Hello,

We sell small household appliances through supermarkets and online, and we want a round robot vacuum cleaner for people in small flats who would never pay for a clever one. It should sweep, suck up dust, hair, sand and small crumbs, and wipe off the fine film that suction leaves behind, on hard, dry indoor floors. It has to be a cheap product. We plan 100,000 a year.

It must go under low furniture: no taller than 80 mm, with a body no more than 280 mm across. Soft sweeping parts may stick out. We want a cleaned path at least 250 mm wide, reaching at least 20 mm past the body so that it gets the dust along the skirting. Keep it under 0.8 kg.

It should travel at 0.15 m/s or more and run for 1.2 hours on a charge. When it meets a wall or a chair leg it must get away by itself within ten seconds. Nobody wants to set up an app or a map.

The dust container should hold at least 0.15 litre. The owner must be able to empty it, clean the filter and wash whatever does the wiping, all without tools.

Charging is from an ordinary 5 V phone charger through a micro-USB B socket, in five hours at most. One switch and a charge light are enough.

It must pass IEC 60335-2-2 for household vacuum cleaners and CISPR 14-1 for radio interference, and any lithium cell must be certified to IEC 62133.

Our factory assembles by hand on a line and has its own toolroom and plastics presses. Around it are suppliers for sheet metal, die castings, turned and formed metal parts, springs, rubber, foam, textiles, extrusions, circuit boards, motors, batteries and packaging.

Please send us a proposal.

**Design reasoning**

**What the brief comes down to**

Cheap, at 100,000 a year, means few motors, no obstacle sensors and moulded parts that snap or screw together. I planned 630 g, but a tally of pieces comes nearer 720 g, so I work with 7.1 N. With a little under half on the driven wheels and a tyre friction of 0.8, the wheels slip at 7.1 × 0.45 × 0.8 = 2.6 N. That is the most the robot can push, and it sets the load on the drive.

**Getting away from a wall without sensing it**

| Choice | What it needs | Verdict |
|---|---|---|
| Two wheels driven separately, with a bumper | Second geared motor, moving bumper, switches | Steers well, costs too much |
| One driven axle, fixed straight | One motor | Stays at the wall |
| One driven axle in a free-swinging turret | One motor, one crown gear | Chosen |

The turret has no motor of its own. A vertical shaft runs down through its hollow spindle and turns the axle by a 12-tooth pinion and a 20-tooth crown gear. When the body is blocked, the shaft's torque swings the turret round and the wheels pull away in a new direction. The turret stands 85 mm ahead of centre. Two idler wheels, 62 mm behind centre and 160 mm apart, carry the rear.

Friction decides whether it swings. Each newton of push comes with 14 × 12/20 = 8.4 mN·m of shaft torque. The push acts at the floor and tilts the 6 mm spindle in its bush, which is 13 mm long and starts 28 mm up. The two bush reactions add up to (40.7 + 27.7)/13 = 5.3 N and resist with 15.8 mN·m times the friction. The thrust washer adds about 6. So the turret swings up to a friction of 8.4/21.8, about 0.38. Dry acetal on ABS has about 0.3, and I grease it. A bush half as long would bring the limit down to 0.24, and the turret would stick when dry.

**One motor for wheels and brushes**

A 260-size can motor turns at about 7,000 rpm. Two stages of 12:72 and the crown stage give 60:1, so 117 rpm on 28 mm wheels: 0.17 m/s. The motor is wound to give this speed under load at 3.2 V, where the controller cuts off; one wound for the cell's nominal 3.7 V would slow to 0.17 × 3.2/3.7 = 0.147 m/s there. On a fuller cell the controller must switch the motor rapidly to hold its mean voltage at 3.2 V, so that it neither runs faster nor stalls harder.

The same train drives both side brushes at 36:1, 194 rpm. They must turn opposite ways to sweep inward, which needs an even number of idler gears between them. Two idlers over the 168 mm between hubs would mean 56 mm wheels. Four idlers keep every wheel at 36 mm pitch diameter and let the train bend to meet the turret gear. A motor for each brush would add two motors; a plain belt would turn both the same way.

| Drive | Needed | Available |
|---|---|---|
| Axle torque to slip the wheels | 2.6 N × 14 mm = 36 mN·m | 25 rated, 150 peak; slipping lasts only for the swing |
| Motor torque, running | 25/60 + 2 × 5/36 = 0.7 mN·m, before gear losses | 0.5 W out of 1.5 W drawn |
| Fan | about 1.2 mN·m at 11,000 rpm | 1.5 mN·m rated |

**Lifting dust with a small fan**

A roller brush would pick up more, but it adds a drive and bearings that hair winds into. I use a plain 75 × 15 mm slot whose lip stands 3 mm above the floor. A rubber scraper closes its rear edge, so air enters over 105 × 3 = 315 mm². At an estimated 2.3 L/s that is 7 m/s, and the same again in the 56 × 6 mm throat. Sand falls at about 4 m/s and a crumb at 5.

The fan stands upright behind the dust box. Its casing is 53 mm high, in 53.7 mm between floor and ceiling. Laid flat it would need a duct with a bend. The 45 mm impeller has a tip speed of 25.9 m/s, which gives about ½ × 1.2 × 25.9² = 400 Pa.

**A box that empties from the top**

The lid lifts off four snap hooks and the box lifts straight out. Its tapered chimney drops over a spout on the chassis, and a film flap on the chimney keeps the dust in. Inside there are 98 × 60 × 48 mm, less chimney, filter and finger grips: about 0.2 litre. Foam gaskets seal the box cover and the fan inlet.

**Wiping**

A 110 × 40 mm microfibre cloth hangs by hook tape on a plate with two sprung posts. The springs press with 2 × 0.12 N/mm × 3 mm = 0.7 N, plus the plate's weight. A fixed plate would lift the wheels or miss the floor as the cloth wears.

**Supply and leads**

At its nominal 3.7 V the cell gives the motors 0.4 and 0.8 A; the drive motor's own leads carry 1.5/3.2 = 0.5 A. One 2 Ah 18650 cell gives 2/1.2 = 1.7 h on paper, which leaves room for the cut-off at 3.2 V and for ageing. Its protection board is in the sleeve. One circuit board under the panel carries socket and rocker switch. Charger, lamps and motor control belong on it too, but aren't in the model yet; their circuit has to be designed before release. Seven 24 AWG leads run to three plugs; the five from the cell and the fan are held in clips. None goes to the upper shell or into the turret.

**Materials and processes**

| Pieces | Material | Process and what it asks |
|---|---|---|
| Chassis, shell, lid, panel, gearbox halves, fan parts, dust box and cover, mop plate, small frames and clamps, turret cover, drive wheels | ABS | Injection moulding: mostly 1.2–2 mm walls, draft, slides only for snap barbs and the box outlet |
| Gears, turret body, idler wheels | Acetal | Injection moulding; runs on steel and ABS |
| Tyres; lens | TPE; PC | Injection moulding |
| Brush hubs | PP | Moulded over bought nylon tufts |
| Turret shaft, axle | Steel C10C | Cold headed in steps, knurled; seats step down so that no bore passes a knurl of its own size |
| Gaskets, pad, flap, scraper, front band, cloth | Foam, PET, EPDM, fabric | Die cut |
| Mop springs | Stainless steel 304 | Coiled |
| Board | FR4 | Etched and soldered |

Bought: motors, cell, switch, socket, plugs and headers, pins, nylon washer, filter medium, hook tape and screws. All tapping screws are 2.6 × 8; the two that hold the mop plate have flanges.

**Order of assembly and service**

1. Snap the idlers into the chassis and screw down the gearbox base with its motor.
2. Put the open turret in from below, press its gear on from above, add axle and wheels, and close it.
3. Load and grease the gears and fit the cover.
4. Fit fan, cell, board and leads, then the mop plate.
5. Close the shell with six screws. Add band, dust box, lid, brushes, scraper and cloth.

The owner lifts out the box and filter and peels off the cloth by hand. A brush takes one screw. The cell is reached by removing the shell.

**Check against the brief**

| Target | Verdict |
|---|---|
| Height 80 mm | Met: 68.5 |
| Body 280 mm | Met: 252 over the front band |
| Path 250 mm | Met: 2 × (84 + 63.5) = 295 |
| Reach 20 mm | Met as drawn: 29 past the band at the front corners, and 147.5 − 125 = 22.5 straight to the side, where tufts 7 mm shorter would reach only 15.5. Bristles bend back as they sweep; their reach in use and their drag on the drive motor have to be measured |
| 0.8 kg | Met on estimate: 630 g planned; a tally of pieces comes nearer 720 g. To be weighed |
| 0.15 m/s | Met down to the 3.2 V cut-off: 7,000/60/60 × π × 0.028 = 0.171, which leaves room for squashed tyres and slip |
| 1.2 h | 1.7 on paper; to be tested with the cut-off |
| Free within 10 s | To be tested |
| 0.15 litre | Met by volume: 282 cm³ less about 25 for chimney, 33 for filter and 11 for grips leaves 0.21; how much goes in before dust covers the flap is to be tested |
| No tools for emptying, filter and cloth | Met: lid hooks, cover clips and filter nub let go by hand, and the cloth peels off |
| Micro-USB B at 5 V, one switch, charge light | Socket and switch met: both are on the board. Charge light not yet: only its lens is drawn, and its lamp has to be added to the board |
| No app or map | Met: it has neither |
| Charge in 5 h | 2 Ah/0.6 A = 3.3 h plus the taper; to be tested |
| Pick-up of dust, hair, sand and crumbs; wiping | To be tested; the airflow is an estimate |
| IEC 60335-2-2, CISPR 14-1 | To be tested; both motors carry suppression capacitors, but switching the drive motor adds interference |
| IEC 62133 | To be required of the cell's supplier |
| Cheap | Not costed: pieces, tools and line time have to be priced, and I need your target price |

**What I trade away**

- Nothing senses stairs, so the robot can fall down them, and onto someone. Infrared drop sensors under the chassis's rim must make the controller stop the drive motor at an edge, where the robot then waits to be carried off; their number and places, and the stopping distance with the turret at any angle, have to be worked out and tested.
- Crumbs taller than 3 mm are pushed ahead of the lip. This stays open until you tell me the largest crumb you mean; a taller one needs a higher front lip and more airflow.
- The brush hubs hang 2.4 mm above the floor, so the robot can't cross thresholds.
- The brushes have no slip clutch or seal. The controller must stop both motors after half a second of stall.
- If hair locks axle and turret together, the stalled motor puts 150 × 12/20 = 90 mN·m on the turret pinion, 25 N on its tooth, until that cut-off. At the tooth's root that is 25/(1.3 × 0.6 × 0.3), about 107 MPa, more than acetal bears, so a tooth may break. The controller must cap the stall torque at half: that leaves 53 MPa, and 75 mN·m at the axle, which still slips the wheels. This then needs a test.

**Stairs**

Safety on stairs is missed: the model that follows doesn't yet have the drop sensors I ask for above. This holds up release, because a fall can hurt someone.

design.py (build123d, millimetres) builds the pieces and their assembly, and ends with product, the parts list, where each made piece names the folder of its shop programs. Its other words: bodies: what moves as one, the first standing still; joins: how the copies of a body hold; joints: a tree, each at 0 in the pose drawn; after: joints that move first; holds_by: the pair that keeps a setting, or hand, or load; lifted: off the floor for this move; flexible: thin and springy; stops: copies that meet at the end of a range; couples: gears, screws, belts and cables; rolls: how it runs on the floor; springs: their two ends; cables: drawn only; order: each copy with the way it comes from, and how far; show: about six seconds of the product at work; comes_out: pulls right out; along: threaded on before the wire is fixed; limbs: a latch, tab or flap that bends as part of its piece; yearly: how many are made in a year; spec: the ratings, loads, sizes and flows of such a product; drives: what moves each axis. Part 1 of 3:

FILE: design.py
"""Round sweeping robot with a bump-and-go turret, two side brushes and a suction fan. The front is +y."""

from functools import cache
from math import acos, atan2, cos, degrees, dist, pi, radians, sin, sqrt, tan

from build123d import *


def ahead(start, length, angle):
    """The place that lies so far from start, at that angle from +x."""
    return start[0] + length * cos(radians(angle)), start[1] + length * sin(radians(angle))


def bearing(a, b):
    return degrees(atan2(b[1] - a[1], b[0] - a[0]))


def between(a, b, length):
    """The place that lies so far from both a and b, to the left of the way from a to b."""
    return ahead(a, length, bearing(a, b) + degrees(acos(dist(a, b) / 2 / length)))


def both(*spots):
    """Each place and its mirror image across the centre line, left first."""
    return [(side * x, y) for x, y in spots for side in (-1, 1)]


def meshed(a, b, angle, teeth_a, teeth_b):
    """The angle at which the gear at b meshes with the gear at a."""
    way = bearing(a, b)
    return way + 180 - (180 - (way - angle) * teeth_a) / teeth_b


ORIGIN = (0, 0)
BASE = (Align.CENTER, Align.CENTER, Align.MIN)
CUT = Mode.SUBTRACT

# Mouldings and their screws
WALL, SKIN, THIN = 2, 1.8, 1.4
DRAFT, RIB_DRAFT, PIN_DRAFT = 1, 0.75, 0.6
SCREW_D, SCREW_L = 2.6, 8
BOSS_D, PILOT_D, CLEAR_D, WELL_D = 5.2, 2.1, 3.1, 5.6

# Body
BODY_R, TOP_R = 125, 110.6
LIP_R, BEVEL_R, FRONT_BEVEL_R, LEDGE_R = 112.1, 115, 113.4, 122.6
UNDER_Z, FLOOR_Z, SEAM_Z, LAP = 7.2, 8.8, 24, 2  # heights
SHOULDER_Z, RIM_Z, CEILING_Z, DECK_Z, EDGE_Z, CROWN_Z = 59.3, 62.9, 62.5, 64, 66, 68.5  # heights
SHOULDER_R, CROWN_RISE = 124.2, CROWN_Z - EDGE_Z
DOME_R = (TOP_R ** 2 + CROWN_RISE ** 2) / (2 * CROWN_RISE)
LEDGE_Y = 96
BAND_T, BAND_ANGLE = 2, 69.5
BAND_R, BAND_Z, BAND_H = 124.8, 27, 10  # height
TOWER_Z = 49
SHELL_SPOTS = both(*(ahead(ORIGIN, 113, a) for a in (52, -4, -67)))
SOCKET_SPOTS, SOCKET_D, SOCKET_H = SHELL_SPOTS[:2], 9, 5  # cups on the front towers catch the shell's bosses and clock it
CHASSIS_SPRUE, SHELL_SPRUE, SPRUE_D = (0, -18), (0, 25), 4  # both are fed near their middle and keep a short stub

# Lid and panel
LID_EDGE_Y, LID_EDGE_FLAT, LID_EDGE_R, SEAM = 80, 32, 86, 0.6
CREASE_Y, CREASE_R, RELIEF = 62, 158, 0.35
NAME_FIELD, NAME_Y, REAR_FIELD, REAR_Y = (69, 20.5), 27.5, (51, 5), -95.5
LID_MARK, RIM_MARK = [(-3.5, -100), (0, -108), (3.5, -100)], [(-4.5, -122), (4.5, -122), (0, -117)]
FINGER_X, FINGER_W, FINGER_TIP_Y, NOTCH_Y, NOTCH_R = 25, 18, 90, 76.6, 11.6
SCOOP_Y, SCOOP_R, SCOOP_DEPTH, SCOOP_STEP = 79.5, 13, 9, 1  # a fingertip goes 8 deep under the lid
CONTROL_Y, CONTROL_X = 95.2, 17.2
DISH, DISH_Y = (11.3, 12.7), 94.7
DISH_Z, SWITCH_Z = EDGE_Z, 62.5
SWITCH_HOLE, BEZEL_D, ROCKER_D, ROCK = 16.4, 15.6, 13.4, 20  # a 15 mm round rocker, which stands on the board
ROCKER_HOLLOW_R, PIVOT_Z = 22, SWITCH_Z + 0.6
LENS_D, LENS_FLANGE = 4, 6
LENS_AT, USB_AT, SWITCH_AT = (-CONTROL_X, CONTROL_Y), (CONTROL_X, CONTROL_Y), (0, CONTROL_Y)
PEG_SPOTS, PEG_D = both((42, 90), (12, 105)), 2.6
HOOK_SPOTS, HOOK_W, HOOK_T, BARB, CATCH_Z = both((74, 66), (30, -96)), 6, 1.2, 0.8, 50
LID_RAMP = 45  # each hook lets go at 2.2 N, and a finger peels off the front pair first
TAB_Y, TAB_W, SEAT_R = -103, 14, 95

# Turret and wheels
TURRET_AT, TURRET_R, TURRET_GAP, COLLAR_R, COLLAR_GAP = (0, 85), 27.5, 1.5, 22, 0.6
TURRET_Z0, SKIRT_Z, TURRET_Z1, POCKET_Z = 4.7, 6.2, 30.4, 32
WASHER_Z, WASHER_D, WASHER_BORE, WASHER_T = 26.1, 12, 6.4, 1.6  # a nylon washer for M6
SPINDLE_D, BUSH_D, BUSH_Z0, BUSH_Z1 = 6, 9.2, WASHER_Z + WASHER_T, 40.7
SHAFT_D, AXLE_D, SEAT_D, TIP_D, HEAD_D, AXLE_L, PRESS, PLAY = 3, 3, 3.5, 2.6, 5, 40, 0.02, 0.2  # the seats step down, so that no bore passes a knurl of its own size
WHEEL_D, RIM_D, TYRE_W, TYRE_STRETCH, WHEEL_X = 28, 23.2, 6, 0.025, 18
AXLE_Z, CHEEK_X0, CHEEK_X1 = WHEEL_D / 2, 11, 13
TURRET_SPOTS, TURRET_SPLIT_Z = [(0, -18), (0, 18)], AXLE_Z - AXLE_D / 2
IDLER_SPOTS, IDLER_D, IDLER_W, IDLER_HUB, IDLER_PIN_D, IDLER_PIN_L = both((80, -62)), 30, 11, 14, 3, 28
FORK_X0, FORK_X1, FORK_MOUTH, FORK_NECK, FORK_T, FORK_Z = 10.6, 13.2, 4, 2.5, 1.05, 14.1  # the sprung fingers under each end of an idler pin
PIN_SLOT_L = IDLER_PIN_L + 0.8  # the slot in the floor passes the longest ISO 2338 pin

# Board; it stands on the chassis, so that all leads are plugged in before the shell goes on
BOARD_Z, BOARD_T, BOARD_X0, BOARD_X1, BOARD_Y0, BOARD_Y1, BOARD_R = 50.3, 1.2, -48, 38, 76, 111, 3
BOARD_TOP, POST_REACH = BOARD_Z + BOARD_T, 25.5
BOARD_SPOTS, BOARD_HOLE = both(ahead(TURRET_AT, POST_REACH, 40)), 3
DOWEL_SPOTS, DOWEL_D, DOWEL_HOLES = [ahead(TURRET_AT, POST_REACH, a) for a in (62, 180)], 2, (2.1, 2.5)  # the first one sets the socket's place
SWITCH_PINS, SWITCH_PIN_HOLE = [(0, CONTROL_Y + y) for y in (-2.5, 2.5)], 1.5
PLUG_PITCH, HEADER_H, HEADER_L, HEADER_PINS, PLUG_OUT = 2.5, 6.1, 7, 9.2, 2.5  # JST XH, side entry; its pins lie 9.2 behind its mouth
MOUTHS = {"fan": (BOARD_X0, 82), "cell": (BOARD_X0, 93), "drive": (BOARD_X1, 104.5)}
USB_H = 15

# Brushes
BRUSH_SPOTS, BRUSH_R, BRUSH_ANGLE, TUFT_W = both((84, 39)), 63.5, 94, 9.4  # the tufts reach 22.5 past the body at its sides
TUFT_D, TUFT_TIP_T, TUFT_ROOT_R, TUFT_ROOT_Z, DROOP = 3, 1.6, 5.5, 6.7, 9
HUB_R, HUB_Z0, HUB_Z1, ARM_R, ARM_D, HEX_AF, HEX_Z = 17, 2.4, 11, 21, 5, 5.5, 6.8
RECESS_R, RECESS_Z, BRUSH_SHAFT_D, SPIGOT_D, HUB_SEAT_Z = 26, 13, 7, 6, 5.2

# Gearing: 12:72 twice gives 36:1 at the brushes, and 12:20 more gives 60:1 at the axle
MODULE, CROWN_MODULE, WHEEL_TEETH, PINION_TEETH, CROWN_TEETH = 0.5, 0.6, 72, 12, 20
PRESSURE, SHIFT, THINNING, FACE, WEB_Z = 20, 0.3, 0.06, 3, 0.8
WIDE_MESH = MODULE * WHEEL_TEETH
PINION_MESH = MODULE * ((WHEEL_TEETH + PINION_TEETH) / 2 + SHIFT)
CROWN_MESH = CROWN_MODULE * (PINION_TEETH / 2 + SHIFT)
CROWN_R0, CROWN_R1, CROWN_ROOT_X = 5.8, 7.1, CROWN_MESH + 1.25 * CROWN_MODULE
TURRET_PINION_Z, TURRET_PINION_H = 19.3, 4
TURRET_BOSS_Z = TURRET_PINION_Z + TURRET_PINION_H + 1 + 2 * PLAY
INNER_LEFT = ahead(TURRET_AT, WIDE_MESH, -117)
INNER_RIGHT = ahead(INNER_LEFT, WIDE_MESH, -12)
IDLER_GEAR_SPOTS = [between(BRUSH_SPOTS[0], INNER_LEFT, WIDE_MESH), INNER_LEFT, INNER_RIGHT, between(INNER_RIGHT, BRUSH_SPOTS[1], WIDE_MESH)]
MOTOR_AT = (47, 91)
CLUSTER_AT = between(IDLER_GEAR_SPOTS[3], MOTOR_AT, PINION_MESH)
WHEEL_SPOTS = [*BRUSH_SPOTS, *IDLER_GEAR_SPOTS, TURRET_AT, CLUSTER_AT]

# Gearbox
BOX_Z, BOX_FLOOR_Z, THRUST_Z, GEAR_Z, SPLIT_Z, UPPER_Z, HOOD_Z = 33.5, 34.9, 36, 36.5, 41, 42, 48.2
TRAY_R, NEST_R, HUB_D = 19.4, 14.6, 5
PIN_D, PIN_Z, PIN_L, LONG_PIN_L, GEAR_PLAY = 2, 32, 12, 18, 0.15
CUP_D, CUP_Z, SHAFT_TOP, BLIND = BUSH_D + 1, BUSH_Z1 + 0.3, 45.4, 1  # the turret gear is cupped over the bush; a shaft is pressed home against the floor of a blind bore
FOOT_SPOTS, FOOT_Z = both((91, 63.5), (59.5, 31)), 20
EAR_REACH, BAY_AT, BAY_D = 23.2, (18, 66), 16  # the bay joins the round trays ahead of the third idler
EAR_SPOTS = [*(ahead(s, EAR_REACH, -90) for s in BRUSH_SPOTS), between(INNER_RIGHT, INNER_LEFT, EAR_REACH),
             between(INNER_LEFT, TURRET_AT, EAR_REACH), between(IDLER_GEAR_SPOTS[3], BRUSH_SPOTS[1], EAR_REACH)]

# Can motors of the 260 size
MOTOR_D, MOTOR_L, MOTOR_BOSS_D, MOTOR_SHAFT_D, MOTOR_SHAFT_L, MOTOR_HOLES = 24, 27, 6.2, 2, 8, 17
ARMATURE_D, FLAT_X, FLAT_L, CRUSH = 15, 0.6, 6.2, 0.09
MOTOR_Z, MOTOR_ANGLE = SPLIT_Z - THIN, bearing(CLUSTER_AT, MOTOR_AT) + 90
MOTOR_PINION_Z = UPPER_Z - 0.3
MOTOR_SCREW_SPOTS = [ahead(MOTOR_AT, side * MOTOR_HOLES / 2, MOTOR_ANGLE) for side in (-1, 1)]

# Suction slot. The fan's 2.3 L/s run at 7 m/s along the floor and up the throat; sand falls at 4 m/s, a crumb at 5.
SLOT_L, SLOT_W, SLOT_R, LIP_Z, LIP_T, MOUTH_Z = 75, 15, 4, 3, 1.6, 4.5
THROAT_L, THROAT_W, THROAT_AT, SPOUT_T = 56, 6, (0, -4), 1.2
SCRAPER_H, SCRAPER_T, SCRAPER_Y = 7, 0.5, -SLOT_W / 2 - LIP_T  # it touches the floor, and trails

# Mop. Its plate floats on two posts, whose springs press it down with 0.85 N (0.5 to 1.3 over its travel).
MOP_L, MOP_W, MOP_Y, MOP_T, TAPE_T, PLATE_T = 110, 40, -46.5, 3, 1, 1.3
PLATE_Z = MOP_T + TAPE_T
MOP_RISE, MOP_DROP = UNDER_Z - PLATE_Z - PLATE_T, 1.5
MOP_POSTS, MOP_POST_D, FLANGE_D = both((41, -56.5)), 7.6, 7  # behind the pad's middle, since the drag tips its front down
SPRING_Z, SPRING_L, SPRING_FREE, SPRING_D, SPRING_WIRE, SPRING_COILS = 12, 10, 13, 6.8, 0.4, 7
MOP_ROOF_Z = SPRING_Z + SPRING_L + 1.6

# Dust box
BIN_X, BIN_Y0, BIN_Y1, BIN_R, BIN_Z1, CHIMNEY_Z = 50, -47, 15, 6, 58, 30
SPOUT_Z = CHIMNEY_Z - THIN - PLAY  # a box that is turned round stands on the spout, 20 too high
CHIMNEY_AT, CHIMNEY_L, CHIMNEY_W, CHIMNEY_FLARE = (0, -1), 65, 15, 5  # its mouth finds the spout from 2.5 off, and its rear wall bears on it
BIN_GATE = (0, -26)  # a dimple in the chassis clears its scar
BIN_FLARE = (BIN_Z1 - FLOOR_Z) * tan(radians(DRAFT))
FLANGE, GASKET_T, BIN_COVER_Z = BIN_FLARE + 1.7, 2, 59.4
CLIP_SPOTS, CLIP_W, CLIP_Z, CLIP_RAMP = both((BIN_X + FLANGE, (BIN_Y0 + BIN_Y1) / 2)), 12, 47, 85  # one for each thumb; it locks until its tab is spread with 4 N
THUMB_OUT, THUMB_DROP, CLIP_TAPER, BAY_X, BAY_Z = 4, 5.6, 3, 60, 38
GRIP_SPOTS, GRIP_D, GRIP_Z, KEEPER_Y, KEEPER_L = both((15, -17)), 24, 50, 4, 24
FILTER_W, FILTER_H, FILTER_D, PLEATS, PLEAT_D = 62, 44, 11, 12, 8
FILTER_Z, GUIDE_H, GUIDE_T, KEY_W, NUB_H = FLOOR_Z + THIN + 0.2, 32, 2, 1.8, 0.8  # the nub clicks into the outlet, and lets go at 4 N
FLAP_L, FLAP_W, FLAP_T, FLAP_HINGE_Y = 67, 17, 0.05, 4.5  # the film lifts 4 mm at 60 Pa, of the fan's 400
WELL_FOOT_Z, FAN_NOTCH = 9.2, 74
VENT_SPOTS, VENT_L, VENT_W = both(*((x, -83) for x in range(27, 58, 5))), 26, 2.6

# Fan; its own z points to the rear
FAN_Y, FAN_Z, FAN_BACK, FAN_PLATE, FAN_SADDLE_Y = -50.5, 34, 16, 1.6, -85
IMPELLER_D, EYE_D, BLADES, DISC_Z, BLADE_Z, BACKPLATE_Z, IMPELLER_T = 45, 22, 9, 3.4, 4.6, 12.3, 1.2
FAN_SPOTS, FAN_FOOT_X, FAN_FOOT_Y, FAN_FOOT_L = [(26, 17), (24, -19), (-30, 19)], 17, -15, 8
FAN_POST_SPOTS = both((FAN_FOOT_X, FAN_Y - FAN_BACK - FAN_PLATE - 5))
FAN_RIB_L, FAN_RIB_H, FAN_RIB_LEAD, FAN_PLAY = 20, 4, 0.7, 0.3  # two ribs of the chassis take the casing between them and set the gasket's squeeze
VOLUTE_ARCS = [((0.6, 0.6), 24.2, -125, 125), ((-0.8, 0.6), 25.6, 0, 90), ((-0.8, -4.8), 31, 90, 90)]  # centre, radius, start, sweep
VOLUTE_T, OUTLET_X0, OUTLET_X1, OUTLET_Y = 1.6, -31.8, -12.6, -16
FAN_GASKET_D, FAN_GASKET_T = 36, 4
GASKET_SEAT = Location((0, 0, -0.4), (DRAFT, 0, 0))  # it leans with the box's wall, so that the foam is squeezed by 30% all round

# 18650 cell, sleeved with its protection board, and its leads
CELL_AT, CELL_ANGLE = (-83, -16), 57  # left of the dust well, open from above once the shell is off
CELL_D, CELL_L, CELL_Z, CLAMP_Z, CLAMP_T, PAD_T = 18.8, 69, 18.6, 29.4, 1.8, 2
SADDLE_X, CLAMP_REACH, CLAMP_W, PAD_W = 22, 12.8, 14, 12
CLAMP_SPOTS = [ahead(CELL_AT, side * CLAMP_REACH, CELL_ANGLE + 90) for side in (-1, 1)]
WIRE_D, WIRE_PITCH, CLIP_X, WIRE_CLIP_Y, WIRE_Z = 1.3, 1.4, -61, (-48, -32), 22
COMB_X, COMB_Y, COMB_Z = {"fan": -60, "cell": -63.2}, 46, 45.6  # the clip on the gearbox cover


# Sketches and features that many pieces share

def rect(x0, x1, y0, y1, r=0, grow=0):
    with BuildSketch() as s:
        with Locations(((x0 + x1) / 2, (y0 + y1) / 2)):
            Rectangle(abs(x1 - x0) + 2 * grow, abs(y1 - y0) + 2 * grow)
        if r:
            fillet(s.vertices(), r + grow)
    return s.sketch


def slot(length, width, at=ORIGIN, grow=0, angle=0):
    with BuildSketch() as s:
        with Locations(at):
            SlotOverall(length + 2 * grow, width + 2 * grow, rotation=angle)
    return s.sketch


def oval(half_x, half_y, at):
    with BuildSketch() as s:
        with Locations(at):
            Ellipse(half_x, half_y)
    return s.sketch


def outline(points, rounds=()):
    """A polygon; rounds gives (corner number, radius) for its rounded corners."""
    with BuildSketch() as s:
        Polygon(*points, align=None)
        for k, r in rounds:
            fillet(s.vertices().sort_by_distance((*points[k], 0))[0], r)
    return s.sketch


def hexagon(across_flats):
    with BuildSketch() as s:
        RegularPolygon(across_flats / 2, 6, major_radius=False)
    return s.sketch


def spin(points, rounds=(), at=ORIGIN, mode=Mode.ADD):
    """Revolves a section of (r, z) points about the upright through at."""
    revolve(Pos(*at) * (Plane.XZ * outline(points, rounds)), Axis((*at, 0), (0, 0, 1)), mode=mode)


def pad(sketch, z0, z1, draft=DRAFT, mode=Mode.ADD):
    """Extrudes a sketch from its root at z0 up or down to z1; it narrows by the draft."""
    prism = extrude(sketch, amount=abs(z1 - z0), dir=(0, 0, 1), taper=draft, mode=Mode.PRIVATE)
    add(Pos(0, 0, z0) * (prism if z1 > z0 else prism.mirror(Plane.XY)), mode=mode)


def post(spots, d, z0, z1, draft=DRAFT, mode=Mode.ADD):
    """Round bosses or cored holes, d across at z1 and wider by the draft toward their root at z0."""
    h = abs(z1 - z0)
    radii = (d / 2 + h * tan(radians(draft)), d / 2)
    with Locations(*((x, y, min(z0, z1)) for x, y in spots)):
        if draft:
            Cone(*(radii if z1 > z0 else radii[::-1]), h, align=BASE, mode=mode)
        else:
            Cylinder(d / 2, h, align=BASE, mode=mode)


def hole(spots, d, z0, z1, lead=0):
    """Straight holes from their mouth at z0 to z1, with a lead-in."""
    post(spots, d, z0, z1, 0, CUT)
    if lead:
        post(spots, d, z0, z0 + (lead if z1 > z0 else -lead), 45, CUT)


def shaft_bore(z0, z1):
    """The seat for a motor's flatted shaft, which enters at z0: the flat drives, and three crush ribs grip."""
    with BuildSketch() as s:
        Circle(MOTOR_SHAFT_D / 2 + 0.08)
        add(rect(FLAT_X + 0.02, MOTOR_SHAFT_D, -1, 1), mode=CUT)
        with Locations(*(ahead(ORIGIN, (MOTOR_SHAFT_D - CRUSH) / 2 + 0.3, angle) for angle in (-78, 78, 180))):
            Circle(0.3, mode=CUT)
    pad(s.sketch, z0, z1, 0, CUT)
    post([ORIGIN], 2 * FLAT_X, z0, z0 + (0.7 if z1 > z0 else -0.7), 45, CUT)


def pilots(spots, z0, z1):
    """Cored holes for tapping screws, from their mouth at z0 to z1, with a lead-in."""
    post(spots, PILOT_D - 2 * abs(z1 - z0) * tan(radians(PIN_DRAFT)), z0, z1, PIN_DRAFT, CUT)
    post(spots, PILOT_D - 0.2, z0, z0 + (0.5 if z1 > z0 else -0.5), 45, CUT)


def wire_clip(xs, y, root_z, wire_z, wires):
    """A comb across the way of the leads; they lie one above the other in a slot at each x, under a neck that pinches."""
    half, neck, low, high = WIRE_D / 2 + 0.1, WIRE_D / 2 - 0.1, wire_z - wires * WIRE_PITCH / 2 - 0.1, wire_z + wires * WIRE_PITCH / 2
    pad(rect(min(xs) - 2.4, max(xs) + 2.4, y - 0.75, y + 0.75), root_z, high + 1.4, RIB_DRAFT)
    side = [(half, low), (half, high), (neck, high + 0.5), (half + 0.3, high + 1.4)]
    for x in xs:
        extrude(Pos(x, y) * (Plane.XZ * outline([*side, *((-u, z) for u, z in side[::-1])])), amount=1, both=True, mode=CUT)


# Lid, panel and upper shell

def crown_height(r):
    return CROWN_Z - DOME_R + sqrt(DOME_R ** 2 - r ** 2)


@cache
def dome(drop=0):
    """The solid under the crowned top, lowered by drop."""
    with BuildPart() as p:
        with BuildSketch(Plane.XZ):
            with BuildLine():
                RadiusArc((0, CROWN_Z - drop), (TOP_R, EDGE_Z - drop), DOME_R)
                Polyline((TOP_R, EDGE_Z - drop), (TOP_R, DECK_Z), (0, DECK_Z), (0, CROWN_Z - drop))
            make_face()
        revolve(axis=Axis.Z)
    return p.part


def front_field(grow=0):
    """All that lies ahead of the seam between lid and panel."""
    return slot(LID_EDGE_FLAT + 2 * LID_EDGE_R, 2 * LID_EDGE_R, (0, LID_EDGE_Y + LID_EDGE_R), grow)


def usb_mouth(grow=0, at=ORIGIN):
    """The mouth of a micro-USB B socket, 6.9 x 1.85."""
    x, y, cut = 3.45 + grow, 0.925 + grow, 0.75 + 0.6 * grow
    corners = [(x, y), (-x, y), (-x, cut - y), (cut - x, -y), (x - cut, -y), (x, cut - y)]
    return outline([(at[0] + u, at[1] + v) for u, v in corners], [(0, 0.3 + grow / 2), (1, 0.3 + grow / 2)])


def barb(root_z, catch_z, ramp, heel=0):
    """A hook's barb in (u, z): its nose, its tip and its heel. It points to +u, and its ramp bears on the edge of the catch."""
    edge, tip = PLAY + (root_z - catch_z) * tan(radians(RIB_DRAFT)), PLAY + BARB
    heel_z, tip_z = (catch_z + (edge - u) / tan(radians(ramp)) for u in (heel, tip))
    return [(tip, tip_z - 0.5), (tip, tip_z), (heel, heel_z)]


def hook(at, angle, section, width, taper=RIB_DRAFT):
    """A snap hook of that section, which hangs at a place with its barb toward that angle, and narrows from its root."""
    place, root_z, end_z = Pos(*at) * Rot(0, 0, angle), max(z for _, z in section), min(z for _, z in section)
    extrude(place * (Plane.XZ * outline(section)), amount=width / 2, both=True)
    for way in (-1, 1):
        edge = way * width / 2
        lean = outline([(edge, root_z), (edge - way * (root_z - end_z) * tan(radians(taper)), end_z), (edge + way, end_z)])
        extrude(place * (Plane.YZ * lean), amount=2 * THUMB_OUT, both=True, mode=CUT)


LID_BARB = barb(DECK_Z, CATCH_Z, LID_RAMP)
LID_HOOK = [(0, DECK_Z), (-HOOK_T - 0.2, DECK_Z), (-HOOK_T + 0.2, CATCH_Z - 3.4), (-0.2, CATCH_Z - 3.4), *LID_BARB]


def make_lid():
    with BuildPart() as relief:
        post([(0, CREASE_Y + CREASE_R)], 2 * CREASE_R - 3, CROWN_Z, EDGE_Z - 0.6, 40)
        pad(slot(*NAME_FIELD, (0, NAME_Y), 0.2), CROWN_Z, CROWN_Z - 1, 40)
        pad(slot(*REAR_FIELD, (0, REAR_Y), 0.2), EDGE_Z + 0.9, EDGE_Z - 0.3, 40)
        pad(outline(LID_MARK), EDGE_Z + 0.6, EDGE_Z - 0.5, 40)
        add(dome(RELIEF), mode=CUT)
    with BuildPart() as p:
        add(dome())
        add(relief.part, mode=CUT)
        with BuildSketch(Plane.XZ):  # the underside follows the crown inside a flat seat
            with BuildLine():
                knee = (SEAT_R - 4, crown_height(SEAT_R - 4) - SKIN)
                RadiusArc((0, CROWN_Z - SKIN), knee, DOME_R)
                Polyline(knee, (SEAT_R, DECK_Z), (0, DECK_Z), (0, CROWN_Z - SKIN))
            make_face()
        revolve(axis=Axis.Z, mode=CUT)
        pad(front_field(SEAM / 2), DECK_Z, CROWN_Z, 0, CUT)
        post(both((FINGER_X - 0.6, NOTCH_Y + NOTCH_R)), 2 * NOTCH_R - 0.6, CROWN_Z, DECK_Z, 8, CUT)
        for x, y in HOOK_SPOTS:
            hook((x, y), 90 if y > 0 else -90, LID_HOOK, HOOK_W)
        pad(rect(-TAB_W / 2, TAB_W / 2, TAB_Y - 0.7, TAB_Y + 0.7), DECK_Z, DECK_Z - 5)
    return p.part


def make_panel():
    with BuildPart() as p:
        add(dome())
        pad(front_field(-SEAM / 2), DECK_Z, CROWN_Z, 0, Mode.INTERSECT)
        with BuildSketch(Plane.XY.offset(DECK_Z)) as fingers:
            with BuildLine():
                ends = (FINGER_X - FINGER_W / 2 - 0.2, LID_EDGE_Y - 1), (FINGER_X + FINGER_W / 2 + 2, LID_EDGE_Y - 1)
                Bezier(ends[0], (FINGER_X - 2.5, 2 * FINGER_TIP_Y - LID_EDGE_Y + 1), ends[1])
                Line(*ends)
            make_face()
            mirror(about=Plane.YZ)
        extrude(amount=4, mode=CUT)
        pad(oval(DISH[0] + PLAY, DISH[1] + PLAY, (0, DISH_Y)), DECK_Z, CROWN_Z, 0, CUT)
        pad(usb_mouth(0.8, USB_AT), DECK_Z, CROWN_Z, 0, CUT)
        hole([LENS_AT], LENS_D + PLAY, DECK_Z, CROWN_Z)
        post(PEG_SPOTS, PEG_D - 0.1, DECK_Z, DECK_Z - 2.5)
    return p.part


def well_room(grow=0):
    """The room of the dust well, which widens toward the deck, with a bay for each thumb tab."""
    with BuildPart() as p:
        loft([Pos(0, 0, WELL_FOOT_Z) * rect(-BIN_X - 0.5, BIN_X + 0.5, BIN_Y0 - 0.5, BIN_Y1 + 0.5, BIN_R, grow),
              Pos(0, 0, DECK_Z) * rect(-BIN_X - 6, BIN_X + 6, BIN_Y0 - 3.4, BIN_Y1 + 3.4, BIN_R, grow)])
        y, half = CLIP_SPOTS[0][1], CLIP_W / 2 + 3
        pad(rect(-BAY_X, BAY_X, y - half, y + half, 2, grow), DECK_Z, BAY_Z - grow)
    return p.part


def scoops(grow=0):
    """The finger recesses; at the seam each steps down into a deeper pocket under the lid."""
    centres = [(x, y, DECK_Z - SCOOP_DEPTH + SCOOP_R) for x, y in both((FINGER_X, SCOOP_Y))]
    with BuildPart() as p:
        with Locations(*centres):
            Sphere(SCOOP_R + grow, rotation=(90, 0, 0))
        pad(front_field(-grow), BOARD_Z, DECK_Z + 2 * SCOOP_R, 0, CUT)
        with Locations(*centres):
            Sphere(SCOOP_R - SCOOP_STEP + grow, rotation=(90, 0, 0))
    return p.part


def switch_dish(grow=0):
    """The funnel that leads down to the switch."""
    with BuildPart() as p:
        loft([Pos(0, 0, SWITCH_Z - grow) * oval(SWITCH_HOLE / 2 + 0.2 + grow, SWITCH_HOLE / 2 + 0.3 + grow, SWITCH_AT),
              Pos(0, 0, DISH_Z - grow) * oval(DISH[0] - 0.7 + grow, DISH[1] - 0.7 + grow, (0, DISH_Y))])
    return p.part


def rim_height(r):
    return RIM_Z + (SHOULDER_Z - RIM_Z) * (r - FRONT_BEVEL_R) / (SHOULDER_R - FRONT_BEVEL_R)


def make_shell():
    inner = BODY_R - SKIN - 0.1
    with BuildPart() as room:
        spin([(0, SEAM_Z), (BODY_R - 0.92, SEAM_Z), (BODY_R - 0.97, SEAM_Z + LAP + PLAY), (inner, SEAM_Z + LAP + PLAY), (SHOULDER_R - SKIN + 0.1, SHOULDER_Z - 4.5),
              (SHOULDER_R - 4.5, SHOULDER_Z - 0.7), (LIP_R, RIM_Z - 1.6), (LIP_R - 3, CEILING_Z), (0, CEILING_Z)])
        post(SHELL_SPOTS, BOSS_D, DECK_Z, TOWER_Z, RIB_DRAFT, CUT)
        add(scoops(THIN), mode=CUT)
        add(switch_dish(WALL), mode=CUT)
        for x, y in HOOK_SPOTS:  # catches for the lid's hooks
            way = 1 if y > 0 else -1
            pad(rect(x - HOOK_W / 2, x + HOOK_W / 2, y, y + way * 2), DECK_Z, CATCH_Z, RIB_DRAFT, CUT)
    with BuildPart() as bevel:
        spin([(LIP_R, EDGE_Z), (LIP_R, RIM_Z - 0.6), (BEVEL_R, rim_height(BEVEL_R) - 0.1), (BEVEL_R, rim_height(BEVEL_R) + 0.3)])
        pad(front_field(), SHOULDER_Z, CROWN_Z, 0, CUT)
    with BuildPart() as ledge:
        extrude(Plane.YZ * outline([(LEDGE_Y, SHOULDER_Z + 1), (BODY_R, SHOULDER_Z - 1.4), (BODY_R, EDGE_Z), (LEDGE_Y, EDGE_Z)]), amount=BODY_R, both=True)
        post([ORIGIN], 2 * LEDGE_R - 2, SHOULDER_Z - 2, EDGE_Z, 8, CUT)
    with BuildPart() as mark:
        pad(outline(RIM_MARK), SHOULDER_Z - 1, EDGE_Z, 0)
        spin([(0, SEAM_Z), (BODY_R, SEAM_Z), (BODY_R, rim_height(BODY_R) - RELIEF), (0, rim_height(0) - RELIEF)], mode=CUT)
    with BuildPart() as well:
        add(well_room(THIN - 0.2))
        pad(rect(-FAN_NOTCH / 2 - 1, FAN_NOTCH / 2 + 1, BIN_Y0 - 9, BIN_Y0 + 5), WELL_FOOT_Z, CEILING_Z, DRAFT, CUT)
    with BuildPart() as p:
        spin([(0, SEAM_Z), (BODY_R, SEAM_Z), (SHOULDER_R, SHOULDER_Z), (FRONT_BEVEL_R, RIM_Z), (LIP_R, EDGE_Z), (TOP_R + 0.55, EDGE_Z), (TOP_R + 0.5, DECK_Z), (0, DECK_Z)], [(2, 2)])
        add(bevel.part)
        add([ledge.part, mark.part], mode=CUT)
        add(room.part, mode=CUT)
        add(well.part)
        add(well_room(), mode=CUT)
        pad(oval(*DISH, (0, DISH_Y)), DECK_Z, DISH_Z, 0)
        post([SHELL_SPRUE], SPRUE_D, DECK_Z, EDGE_Z)
        add([switch_dish(), scoops()], mode=CUT)
        hole([SWITCH_AT], SWITCH_HOLE, SWITCH_Z - WALL, SWITCH_Z, 0.8)
        hole([LENS_AT], LENS_D, DECK_Z, CEILING_Z)
        post([LENS_AT], LENS_FLANGE + 3.4, CEILING_Z, CEILING_Z - 1)
        hole([LENS_AT], LENS_FLANGE + 4 * PLAY, DECK_Z, DECK_Z - 1.1)
        hole([LENS_AT], LENS_D, DECK_Z, CEILING_Z - 1)
        pad(usb_mouth(0.65, USB_AT), CEILING_Z - 1, DECK_Z, 0, CUT)
        loft([Pos(0, 0, CEILING_Z + rise) * usb_mouth(1.35 - rise, USB_AT) for rise in (0, 0.7)], mode=CUT)
        hole(PEG_SPOTS, PEG_D + PLAY, DECK_Z, CEILING_Z - 1)
        for x, y in HOOK_SPOTS:
            way = 1 if y > 0 else -1
            pad(rect(x - HOOK_W / 2 - 0.6, x + HOOK_W / 2 + 0.6, y - way * 2.8, y + way * (PLAY + (DECK_Z - CATCH_Z) * tan(radians(RIB_DRAFT)))), CATCH_Z, DECK_Z, RIB_DRAFT, CUT)
        pad(rect(-TAB_W / 2, TAB_W / 2, TAB_Y - 0.7, TAB_Y + 0.7, grow=0.3), CEILING_Z, DECK_Z, 0, CUT)
        pilots(SHELL_SPOTS, TOWER_Z, RIM_Z - 1.7)
    return p.part


def make_band():
    with BuildPart() as p:
        with BuildSketch(Plane.XZ.rotated((0, 0, 90 - BAND_ANGLE))):
            add(rect(BAND_R, BAND_R + BAND_T, 0, BAND_H))
        revolve(axis=Axis.Z, revolution_arc=2 * BAND_ANGLE)
    return p.part


def make_lens():
    """A light pipe from the board's lamps to the panel; z = 0 is the top of its flange."""
    with BuildPart() as p:
        r, flange, foot = LENS_D / 2, LENS_FLANGE / 2, BOARD_TOP + 1.7 - DECK_Z
        spin([(0, foot), (r - 0.25, foot), (r - 0.1, -1), (flange, -1), (flange, 0), (r, 0), (r - 0.05, 2.7), (0, 2.7)], [(6, 0.6)])
    return p.part


# Chassis

def chassis_pockets(share):
    """What is sunk into the chassis from below: 0 gives the rooms, 1 the outside of their walls."""
    grow, z0 = share * THIN, UNDER_Z + share
    with BuildPart() as p:
        post([TURRET_AT], 2 * (TURRET_R + TURRET_GAP - 0.4 + share * 1.6), z0, POCKET_Z + share * (BOX_Z - POCKET_Z))
        post(BRUSH_SPOTS, 2 * (RECESS_R - 4 + share), z0, RECESS_Z + share * (FLOOR_Z - UNDER_Z), 33)
        post(SHELL_SPOTS, WELL_D + 2.4 * share, z0, TOWER_Z - WALL + share * WALL, RIB_DRAFT)
        post(MOP_POSTS, MOP_POST_D + PLAY + 2.4 * share, z0, MOP_ROOF_Z - (1 - share) * (MOP_ROOF_Z - SPRING_Z - SPRING_L), RIB_DRAFT)
        for x, y in IDLER_SPOTS:
            pad(rect(x - IDLER_HUB / 2 - 0.5, x + IDLER_HUB / 2 + 0.5, y - IDLER_D / 2 - 2.5, y + IDLER_D / 2 + 2.5, 2, grow), z0, IDLER_D + 1.5 + grow)
    return p.part


def pin_notch():
    """The saddle in (y, z) that an idler pin bears in, open below."""
    r, mouth = IDLER_PIN_D / 2 + 0.02, FORK_MOUTH / 2 + 0.05
    with BuildSketch() as s:
        with Locations((0, IDLER_D / 2)):
            Circle(r)
        Polygon((-mouth, UNDER_Z), (mouth, UNDER_Z), (r, IDLER_D / 2), (-r, IDLER_D / 2), align=None)
    return s.sketch


def pin_keepers():
    """At each end of an idler pin, two fingers that rise from the floor and close under it, and an end stop."""
    with BuildPart() as p:
        for side in (-1, 1):
            for way in (-1, 1):
                loft([Pos(0, 0, z) * rect(side * (FORK_X0 + less), side * (FORK_X1 - less), way * gap / 2, way * (gap / 2 + FORK_T))
                      for z, gap, less in ((FLOOR_Z, FORK_MOUTH, 0), (FORK_Z, FORK_NECK, 0.1))])
            end = PIN_SLOT_L / 2 + 0.1
            pad(rect(side * end, side * (end + 1.3), -2.6, 2.6), FLOOR_Z, IDLER_D / 2 + 1)
    return p.part


def mouth(grow=0):
    return rect(-SLOT_L / 2, SLOT_L / 2, -SLOT_W / 2, SLOT_W / 2, SLOT_R, grow)


def throat(grow=0):
    """The passage from the mouth up through the spout."""
    with BuildPart() as p:
        pad(slot(THROAT_L, THROAT_W, THROAT_AT, grow + (SPOUT_Z - LIP_Z) * tan(radians(RIB_DRAFT))), LIP_Z, SPOUT_Z, RIB_DRAFT)
    return p.part


def make_chassis():
    inner = BODY_R - WALL - 0.35
    with BuildPart() as cradle:
        for x in (-SADDLE_X, SADDLE_X):
            pad(rect(x - 0.7, x + 0.7, -10.4, 10.4), FLOOR_Z, CELL_Z - 4)
        with Locations((0, 0, CELL_Z)):
            Cylinder(CELL_D / 2, CELL_L, rotation=(0, 90, 0), mode=CUT)
        for side in (-1, 1):  # end stops, each with a buttress
            x = side * (CELL_L / 2 + 1.5)
            pad(rect(x - 0.7, x + 0.7, -6, 6), FLOOR_Z, CELL_Z - 2)
            pad(rect(x, x + side * 5, -0.65, 0.65), FLOOR_Z, CELL_Z - 3)
    with BuildPart() as saddle:  # under the fan motor; it keeps the fan upright against its gasket
        pad(rect(-9, 9, FAN_SADDLE_Y - 0.8, FAN_SADDLE_Y + 0.8), FLOOR_Z, FAN_Z - 9.5)
        pad(rect(-0.7, 0.7, FAN_SADDLE_Y - 4, FAN_SADDLE_Y + 4), FLOOR_Z, FAN_Z - 15)
        with Locations((0, FAN_SADDLE_Y, FAN_Z)):
            Cylinder(MOTOR_D / 2, 4, rotation=(90, 0, 0), mode=CUT)
    with BuildPart() as fan_ribs:  # behind the fan's back wall and ahead of its inlet plate, each with a lead-in
        for y, way in ((FAN_Y - FAN_BACK - FAN_PLATE, -1), (FAN_Y + FAN_PLAY, 1)):
            pad(rect(-FAN_RIB_L / 2, FAN_RIB_L / 2, y, y + way * THIN), FLOOR_Z, FLOOR_Z + FAN_RIB_H, RIB_DRAFT)
        chamfer(fan_ribs.edges().filter_by(Axis.X).group_by(Axis.Z)[-1].sort_by(Axis.Y)[1:3], FAN_RIB_LEAD)
    with BuildPart() as spout:
        add(throat(SPOUT_T))
        chamfer(spout.faces().sort_by(Axis.Z)[-1].edges(), 0.5)
        split(bisect_by=Plane.XY.offset(MOUTH_Z + LIP_T / 2))
    with BuildPart() as p:
        spin([(0, UNDER_Z), (BODY_R - 0.4, UNDER_Z), (BODY_R, SEAM_Z), (BODY_R - 1.35, SEAM_Z), (BODY_R - 1.45, SEAM_Z + LAP), (inner, SEAM_Z + LAP),
              (inner - 0.2, FLOOR_Z), (0, FLOOR_Z)], [(1, 5), (6, 3.2)])
        add(chassis_pockets(1))
        post(SOCKET_SPOTS, SOCKET_D, FLOOR_Z, TOWER_Z + SOCKET_H, RIB_DRAFT)
        post(SOCKET_SPOTS, BOSS_D + 0.3, TOWER_Z + SOCKET_H, TOWER_Z, 10, CUT)
        pad(mouth(LIP_T), UNDER_Z, LIP_Z, 0)
        pad(mouth(), FLOOR_Z, MOUTH_Z + LIP_T, 3, CUT)
        add(spout.part)
        post([CHASSIS_SPRUE], SPRUE_D, UNDER_Z, LIP_Z)
        post([BIN_GATE], SPRUE_D + 1, FLOOR_Z, FLOOR_Z - 0.5, 45, CUT)
        post(BOARD_SPOTS, BOSS_D, BOX_Z, BOARD_Z, RIB_DRAFT)
        post(DOWEL_SPOTS, DOWEL_D + 1.2, BOX_Z, BOARD_Z, RIB_DRAFT)
        for spot in DOWEL_SPOTS:
            r = DOWEL_D / 2
            spin([(0, BOARD_Z), (r, BOARD_Z), (r - 0.02, BOARD_TOP), (r - 0.45, BOARD_TOP + 1), (0, BOARD_TOP + 1)], at=spot)
        post(FOOT_SPOTS, BOSS_D, FLOOR_Z, FOOT_Z)
        post(CLAMP_SPOTS, BOSS_D, FLOOR_Z, CLAMP_Z, RIB_DRAFT)
        post(FAN_POST_SPOTS, BOSS_D, FLOOR_Z, FAN_Z + FAN_FOOT_Y)
        add([Pos(*CELL_AT) * Rot(0, 0, CELL_ANGLE) * cradle.part, saddle.part, fan_ribs.part])
        for y in WIRE_CLIP_Y:
            wire_clip([CLIP_X], y, FLOOR_Z, WIRE_Z, 2)
        add(chassis_pockets(0), mode=CUT)
        for x, y in IDLER_SPOTS:
            extrude(Pos(x, y) * (Plane.YZ * pin_notch()), amount=FORK_X0 - 1, both=True, mode=CUT)
            pad(rect(x - PIN_SLOT_L / 2, x + PIN_SLOT_L / 2, y - FORK_MOUTH / 2, y + FORK_MOUTH / 2, grow=0.2), UNDER_Z, FLOOR_Z, degrees(atan2(0.2, FLOOR_Z - UNDER_Z)), CUT)
            add(Pos(x, y) * pin_keepers())
        pad(mouth(-0.1), LIP_Z, MOUTH_Z, 30, CUT)
        add(throat(), mode=CUT)
        with BuildSketch(Plane.XY.offset(UNDER_Z)):
            with Locations(*VENT_SPOTS):
                SlotOverall(VENT_L, VENT_W, rotation=90)
        extrude(amount=FLOOR_Z - UNDER_Z, mode=CUT)
        post([TURRET_AT], BUSH_D, BOX_Z, BUSH_Z1, RIB_DRAFT)  # the turret's bush, 13 long
        post([TURRET_AT], BUSH_D, POCKET_Z, BUSH_Z0)
        post([TURRET_AT], SPINDLE_D + GEAR_PLAY, BUSH_Z0, BUSH_Z1, PIN_DRAFT, CUT)
        post([TURRET_AT], SPINDLE_D, BUSH_Z0, BUSH_Z0 + 0.5, 45, CUT)
        hole(MOP_POSTS, BOSS_D + 0.5, SPRING_Z + SPRING_L, MOP_ROOF_Z)
        hole(BRUSH_SPOTS, BRUSH_SHAFT_D + 1.2, RECESS_Z, RECESS_Z + WALL)
        hole(SHELL_SPOTS, CLEAR_D + 0.3, TOWER_Z - WALL, TOWER_Z)
        pilots(FOOT_SPOTS, FOOT_Z, FLOOR_Z + 2.4)
        pilots(CLAMP_SPOTS, CLAMP_Z, CLAMP_Z - SCREW_L)
        post(CLAMP_SPOTS, CLEAR_D, UNDER_Z, CLAMP_Z - SCREW_L - 1.2, RIB_DRAFT, CUT)
        pilots(FAN_POST_SPOTS, FAN_Z + FAN_FOOT_Y, FLOOR_Z + 1.5)
        pilots(BOARD_SPOTS, BOARD_Z, BOARD_Z - SCREW_L)
        post(BOARD_SPOTS, CLEAR_D - 0.3, POCKET_Z, BOARD_Z - SCREW_L - 1.2, RIB_DRAFT, CUT)
    return p.part


def make_idler_wheel():
    r, w, hub, bore = IDLER_D / 2, IDLER_W / 2, IDLER_HUB / 2, IDLER_PIN_D / 2 + PLAY / 2
    with BuildPart() as p:
        with BuildSketch(Plane.XZ):
            with BuildLine():
                ThreePointArc((r - 1.2, -w), (r, 0), (r - 1.2, w))
                Polyline((r - 1.2, w), (r - 2.4, w), (r - 2.6, 0.7), (3.2, 0.7), (3, hub), (bore + 0.3, hub), (bore, hub - 0.3),
                         (bore, 0.3 - hub), (bore + 0.3, -hub), (3, -hub), (3.2, -0.7), (r - 2.6, -0.7), (r - 2.4, -w), (r - 1.2, -w))
            make_face()
        revolve(axis=Axis.Z)
    return p.part


def make_cell_clamp():
    reach, half = CLAMP_REACH, CLAMP_W / 2
    with BuildPart() as p:
        pad(rect(-half, half, -reach - 3.4, reach + 3.4, 3), 0, CLAMP_T, 0)
        for x in (0.7 - half, half - 0.7):
            pad(rect(x - 0.6, x + 0.6, -reach, reach), CLAMP_T, CLAMP_T + 1.6)
        hole([(0, -reach), (0, reach)], CLEAR_D, 0, CLAMP_T)
    return p.part


def make_cell_pad():
    with BuildPart() as p:
        pad(rect(-PAD_W / 2, PAD_W / 2, -PAD_W / 2, PAD_W / 2, 1), 0, PAD_T, 0)
    return p.part


def make_scraper():
    with BuildPart() as p:
        pad(rect(-SLOT_L / 2, SLOT_L / 2, 0, SCRAPER_H, 1), 0, SCRAPER_T, 0)
    return p.part


def mop_plan(grow=0):
    return rect(-MOP_L / 2, MOP_L / 2, -MOP_W / 2, MOP_W / 2, 3, grow)


def make_mop():
    with BuildPart() as p:
        pad(mop_plan(), 0, MOP_T, 0)
    return p.part


def mop_post_cores(grow=0):
    """The hollows in the mop plate's posts."""
    with BuildPart() as p:
        post(MOP_POSTS, MOP_POST_D - 2.6 + 2 * grow, PLATE_Z, SPRING_Z - PLATE_T + grow, RIB_DRAFT)
        post(MOP_POSTS, CLEAR_D - 0.4 + 2 * grow, PLATE_Z, MOP_ROOF_Z + MOP_DROP - SCREW_L - 1.8 + grow, RIB_DRAFT)
    return p.part


def make_mop_plate():
    """Its rim backs the edge of the mop; each post is guided at its shoulder and at its top, and carries a spring between them."""
    top = MOP_ROOF_Z + MOP_DROP
    with BuildPart() as p:
        pad(Pos(0, MOP_Y) * mop_plan(), MOP_T, PLATE_Z + PLATE_T)
        pad(Pos(0, MOP_Y) * mop_plan(-THIN), MOP_T, PLATE_Z, 3, CUT)
        for spot in MOP_POSTS:
            r, stem = MOP_POST_D / 2, BOSS_D / 2
            spin([(0, PLATE_Z), (r + 0.1, PLATE_Z), (r, SPRING_Z - 0.3), (r - 0.3, SPRING_Z), (stem + 0.15, SPRING_Z), (stem, top - 0.4), (stem - 0.4, top), (0, top)], at=spot)
        add(mop_post_cores(), mode=CUT)
        pilots(MOP_POSTS, top, top - SCREW_L - 0.6)
    return p.part


def make_mop_spring():
    with BuildPart() as p:
        with BuildSketch():
            Circle(SPRING_D / 2)
            Circle(SPRING_D / 2 - SPRING_WIRE, mode=CUT)
        extrude(amount=SPRING_L)
    return p.part


def make_hook_tape():
    with BuildPart() as p:
        pad(rect(-MOP_L / 2, MOP_L / 2, -MOP_W / 2, MOP_W / 2, grow=-5), 0, TAPE_T, 0)
    return p.part


# Gears and gearbox

def involute(angle):
    return tan(angle) - angle


def half_tooth(module, teeth, shift, r):
    """Half the angle that an involute tooth spans at the radius r, in radians."""
    alpha = radians(PRESSURE)
    base = module * teeth / 2 * cos(alpha)
    return (pi / 2 + 2 * shift * tan(alpha)) / teeth + involute(alpha) - involute(acos(min(base / r, 1)))


@cache
def toothed(module, teeth, shift=0):
    """The outline of a spur gear, with round roots and a tooth on +x."""
    pitch = module * teeth / 2
    root, tip = pitch - (1.25 - shift) * module, pitch + (1 + shift) * module
    foot = root + 0.22 * module
    low = max(foot, pitch * cos(radians(PRESSURE)))
    flank = [(r, degrees(half_tooth(module, teeth, shift, r) - THINNING / 2 / pitch)) for r in (low, (low + tip) / 2, tip)]
    edges = []
    for k in range(teeth):
        a, step = 360 * k / teeth, 360 / teeth
        rise, fall = ([ahead(ORIGIN, r, a + side * half) for r, half in flank] for side in (-1, 1))
        feet = [ahead(ORIGIN, foot, a + turn) for turn in (-flank[0][1], flank[0][1], step - flank[0][1])]
        edges += [Edge.make_three_point_arc(*rise), Edge.make_line(rise[2], fall[2]), Edge.make_three_point_arc(*fall),
                  Edge.make_three_point_arc(feet[1], ahead(ORIGIN, root, a + step / 2), feet[2])]
        if low > foot:
            edges += [Edge.make_line(feet[0], rise[0]), Edge.make_line(fall[0], feet[1])]
    return Face(Wire(edges))


def gear_wheel(z=0):
    """A 72-tooth rim on a web of even wall."""
    pad(toothed(MODULE, WHEEL_TEETH), z, z + FACE, 0)
    for face, way in ((z, 1), (z + FACE, -1)):
        post([ORIGIN], WIDE_MESH - 5, face, face + way * WEB_Z, 10, CUT)


HUB_LOW, HUB_HIGH = THRUST_Z - GEAR_Z, SPLIT_Z - GEAR_Z - 2 * PLAY


def make_idler_gear():
    with BuildPart() as p:
        gear_wheel()
        post([ORIGIN], HUB_D, FACE / 2, HUB_LOW)
        post([ORIGIN], HUB_D, FACE / 2, HUB_HIGH)
        hole([ORIGIN], PIN_D + GEAR_PLAY, HUB_LOW, HUB_HIGH, 0.3)
    return p.part


def make_cluster_gear():
    upper = UPPER_Z - GEAR_Z
    with BuildPart() as p:
        gear_wheel(upper)
        pad(toothed(MODULE, PINION_TEETH, SHIFT), -0.2, upper + 1, 0)
        post([ORIGIN], HUB_D - 0.4, 0, HUB_LOW, 0)
        post([ORIGIN], HUB_D, upper + FACE / 2, upper + FACE + 0.8)
        hole([ORIGIN], PIN_D + GEAR_PLAY, HUB_LOW, upper + FACE + 0.8, 0.3)
    return p.part


def make_motor_pinion():
    seat = MOTOR_Z + MOTOR_SHAFT_L - MOTOR_PINION_Z
    with BuildPart() as p:
        pad(toothed(MODULE, PINION_TEETH, SHIFT), 0, FACE + 1.2, 0)
        post([ORIGIN], HUB_D - 0.4, FACE, seat + BLIND, 0)
        shaft_bore(0, seat)
    return p.part


def make_turret_gear():
    cup, seat = CUP_Z - GEAR_Z, SHAFT_TOP - GEAR_Z
    with BuildPart() as p:
        gear_wheel()
        post([ORIGIN], CUP_D + 2 * THIN, FACE / 2, cup + THIN)
        post([ORIGIN], TIP_D + 3.2, cup, seat + BLIND)
        post([ORIGIN], CUP_D, 0, cup, DRAFT, CUT)
        hole([ORIGIN], TIP_D - PRESS, cup, seat, 0.3)
    return p.part


def make_brush_gear():
    """The gear with its shaft, which ends in the hexagon for the brush."""
    r, journal, neck, top = BRUSH_SHAFT_D / 2, BOX_Z - 3 - GEAR_Z, HUB_Z1 - GEAR_Z, HUB_HIGH + 3.2
    with BuildPart() as p:
        gear_wheel()
        spin([(0, neck), (r - 0.35, neck), (r - 0.05, journal), (r, journal + 2.6), (r, HUB_LOW), (r + 1.2, HUB_LOW), (r + 1.25, FACE / 2), (r + 0.6, FACE / 2 + 0.5), (r + 0.55, HUB_HIGH),
              (SPIGOT_D / 2, HUB_HIGH), (SPIGOT_D / 2, top - 0.3), (SPIGOT_D / 2 - 0.3, top), (0, top)])
        pad(hexagon(HEX_AF), neck, HEX_Z - GEAR_Z, RIB_DRAFT)
        post([ORIGIN], 2.9, top, neck + 6, RIB_DRAFT, CUT)
        pilots([ORIGIN], HEX_Z - GEAR_Z, HEX_Z - GEAR_Z + SCREW_L)
    return p.part


def make_turret_pinion():
    with BuildPart() as p:
        pad(toothed(CROWN_MODULE, PINION_TEETH, SHIFT), 0, TURRET_PINION_H, 0)
        post([ORIGIN], SEAT_D + 2.3, 1, TURRET_PINION_H + 1, 0)
        hole([ORIGIN], SEAT_D - PRESS, 0, TURRET_PINION_H + 1, 0.3)
    return p.part


def crown_section(r):
    """A crown tooth at the radius r: the rack tooth that rolls with the pinion there."""
    rolling = r * PINION_TEETH / CROWN_TEETH
    slope = tan(acos(CROWN_MODULE * PINION_TEETH / 2 * cos(radians(PRESSURE)) / rolling))
    width = pi * r / CROWN_TEETH - rolling * half_tooth(CROWN_MODULE, PINION_TEETH, SHIFT, rolling) - THINNING
    foot, tip = ((width + (CROWN_ROOT_X - z - rolling) * slope, z) for z in (0.2, 2.05 * CROWN_MODULE))
    foot = (min(foot[0], pi * r / CROWN_TEETH - 0.15), foot[1])
    return Plane.YZ.offset(r) * outline([(-foot[0], -0.2), (foot[0], -0.2), foot, tip, (-tip[0], tip[1]), (-foot[0], foot[1])])

def make_crown_gear():
    """Its teeth stand on z = 0, and its hub reaches back to the turret's cheek."""
    end = CROWN_ROOT_X - CHEEK_X0 + PLAY / 2
    with BuildPart() as tooth:
        loft([crown_section(CROWN_R0), crown_section(CROWN_R1)], ruled=True)
    with BuildPart() as p:
        post([ORIGIN], 2 * CROWN_R1 + 0.5, 0, -1.6, 0)
        post([ORIGIN], SEAT_D + 3, -1, end)
        with PolarLocations(0, CROWN_TEETH):
            add(tooth.part)
        hole([ORIGIN], SEAT_D - PRESS, 0, end, 0.3)
    return p.part


def gearbox_body(z0, z1):
    """The outline that base and cover share."""
    post(WHEEL_SPOTS, 2 * (TRAY_R + THIN), z0, z1)
    post([MOTOR_AT], 2 * NEST_R, z0, z1)
    post(EAR_SPOTS, BOSS_D + 0.8, z0, z1)
    post([BAY_AT], BAY_D + 4, z0, z1)


def make_gearbox_base():
    pins = [*IDLER_GEAR_SPOTS, CLUSTER_AT]
    with BuildPart() as room:
        post(WHEEL_SPOTS, 2 * TRAY_R, SPLIT_Z, BOX_FLOOR_Z)
        post([BAY_AT], BAY_D, SPLIT_Z, BOX_FLOOR_Z)
        post([MOTOR_AT], 2 * NEST_R - 1.4, BOX_FLOOR_Z, SPLIT_Z, DRAFT, CUT)
        post(pins, HUB_D + 1, BOX_FLOOR_Z, THRUST_Z, DRAFT, CUT)
        post(BRUSH_SPOTS, BRUSH_SHAFT_D + 3.4, BOX_FLOOR_Z, THRUST_Z, DRAFT, CUT)
    with BuildPart() as p:
        gearbox_body(BOX_Z, SPLIT_Z)
        post(FOOT_SPOTS, 13, BOX_Z, BOX_FLOOR_Z)
        post(FOOT_SPOTS, WELL_D + 2.4, BOX_Z, FOOT_Z)
        add(room.part, mode=CUT)
        post(pins, HUB_D + 0.4, BOX_Z, BOX_Z - 3)
        post(BRUSH_SPOTS, BRUSH_SHAFT_D + 3.4, BOX_Z, BOX_Z - 3)
        post([MOTOR_AT], MOTOR_D + 0.4, BOX_Z, MOTOR_Z, DRAFT, CUT)
        hole([MOTOR_AT], MOTOR_BOSS_D + 0.1, MOTOR_Z, SPLIT_Z, 0.3)
        hole(MOTOR_SCREW_SPOTS, 2.4, MOTOR_Z, SPLIT_Z)
        hole([TURRET_AT], BUSH_D + 0.35, BOX_Z, BOX_FLOOR_Z, 0.3)
        hole(BRUSH_SPOTS, BRUSH_SHAFT_D + PLAY, THRUST_Z, BOX_Z - 3, 0.3)
        post(BRUSH_SPOTS, BRUSH_SHAFT_D + PLAY, BOX_Z - 3, BOX_Z - 0.3, 3, CUT)
        hole(pins, PIN_D - PRESS, THRUST_Z, PIN_Z, 0.3)
        post(FOOT_SPOTS, WELL_D, BOX_FLOOR_Z, FOOT_Z + WALL, DRAFT, CUT)
        hole(FOOT_SPOTS, CLEAR_D + 0.2, FOOT_Z, FOOT_Z + WALL)
        pilots(EAR_SPOTS, SPLIT_Z, BOX_Z)
    return p.part


def hood(grow=0):
    """The rooms over the cluster gear, the motor pinion and the cup of the turret gear."""
    with BuildPart() as p:
        post([CLUSTER_AT], 2 * (TRAY_R - 0.2 + grow), SPLIT_Z, HOOD_Z + grow)
        post([MOTOR_AT], 2 * (NEST_R - THIN - 0.4 + grow), SPLIT_Z, HOOD_Z + grow)
        post([MOTOR_AT], HUB_D + 1.6 + 2 * grow, SPLIT_Z, MOTOR_Z + MOTOR_SHAFT_L + BLIND + 0.8 + grow)
        post([TURRET_AT], CUP_D + 2 * (THIN + 0.7 + grow), SPLIT_Z, CUP_Z + THIN + 0.8 + grow)
        post([TURRET_AT], TIP_D + 4.6 + 2 * grow, SPLIT_Z, SHAFT_TOP + BLIND + 0.8 + grow)
    return p.part


def make_gearbox_cover():
    top = SPLIT_Z + THIN
    with BuildPart() as p:
        gearbox_body(SPLIT_Z, top)
        add(hood(THIN))
        post(IDLER_GEAR_SPOTS, HUB_D + 0.4, top, PIN_Z + PIN_L + 1.6)
        post([CLUSTER_AT], HUB_D + 0.4, HOOD_Z, PIN_Z + LONG_PIN_L + 1.6)
        wire_clip(COMB_X.values(), COMB_Y, top, COMB_Z, 3)
        post(BRUSH_SPOTS, SPIGOT_D + 3.2, top, top + 1.6)
        add(hood(), mode=CUT)
        stop = UPPER_Z + FACE + 0.8 + 2 * PLAY
        post([CLUSTER_AT], HUB_D + 0.4, HOOD_Z, stop)
        hole(IDLER_GEAR_SPOTS, PIN_D + 0.1, SPLIT_Z, PIN_Z + PIN_L + 0.4, 0.3)
        hole([CLUSTER_AT], PIN_D + 0.1, stop, PIN_Z + LONG_PIN_L + 0.4, 0.3)
        hole(BRUSH_SPOTS, SPIGOT_D + PLAY, SPLIT_Z, top + 1.6, 0.3)
        hole(EAR_SPOTS, CLEAR_D, SPLIT_Z, top)
    return p.part


# Turret; z = 0 is the floor

TURRET_SHAFT_L, PINION_SEAT_L, JOURNAL_END = SHAFT_TOP - TURRET_PINION_Z, TURRET_PINION_H + 0.5, BUSH_Z1 - PLAY - TURRET_PINION_Z
TURRET_SHAFT = [(0, -1), (HEAD_D / 2 - 0.3, -1), (HEAD_D / 2, -0.7), (HEAD_D / 2, 0), (SEAT_D / 2, 0), (SEAT_D / 2, PINION_SEAT_L), (SHAFT_D / 2, PINION_SEAT_L + 0.5),
                (SHAFT_D / 2, JOURNAL_END), (TIP_D / 2, JOURNAL_END + 0.4), (TIP_D / 2, TURRET_SHAFT_L - 0.3), (TIP_D / 2 - 0.3, TURRET_SHAFT_L), (0, TURRET_SHAFT_L)]
CROWN_SEAT_X = CHEEK_X0 - 0.8
AXLE = [(0, -AXLE_L / 2), (AXLE_D / 2 - 0.3, -AXLE_L / 2), (AXLE_D / 2, 0.3 - AXLE_L / 2), (AXLE_D / 2, CROWN_ROOT_X - 1.8), (HEAD_D / 2, CROWN_ROOT_X - 1), (HEAD_D / 2, CROWN_ROOT_X),
        (SEAT_D / 2, CROWN_ROOT_X), (SEAT_D / 2, CROWN_SEAT_X), (AXLE_D / 2, CROWN_SEAT_X + 0.5), (AXLE_D / 2, AXLE_L / 2 - 0.3), (AXLE_D / 2 - 0.3, AXLE_L / 2), (0, AXLE_L / 2)]


def make_turret_shaft():
    """Knurled under the pinion, which stops on its head, and at its thinner tip under the turret gear."""
    with BuildPart() as p:
        spin(TURRET_SHAFT)
    return p.part
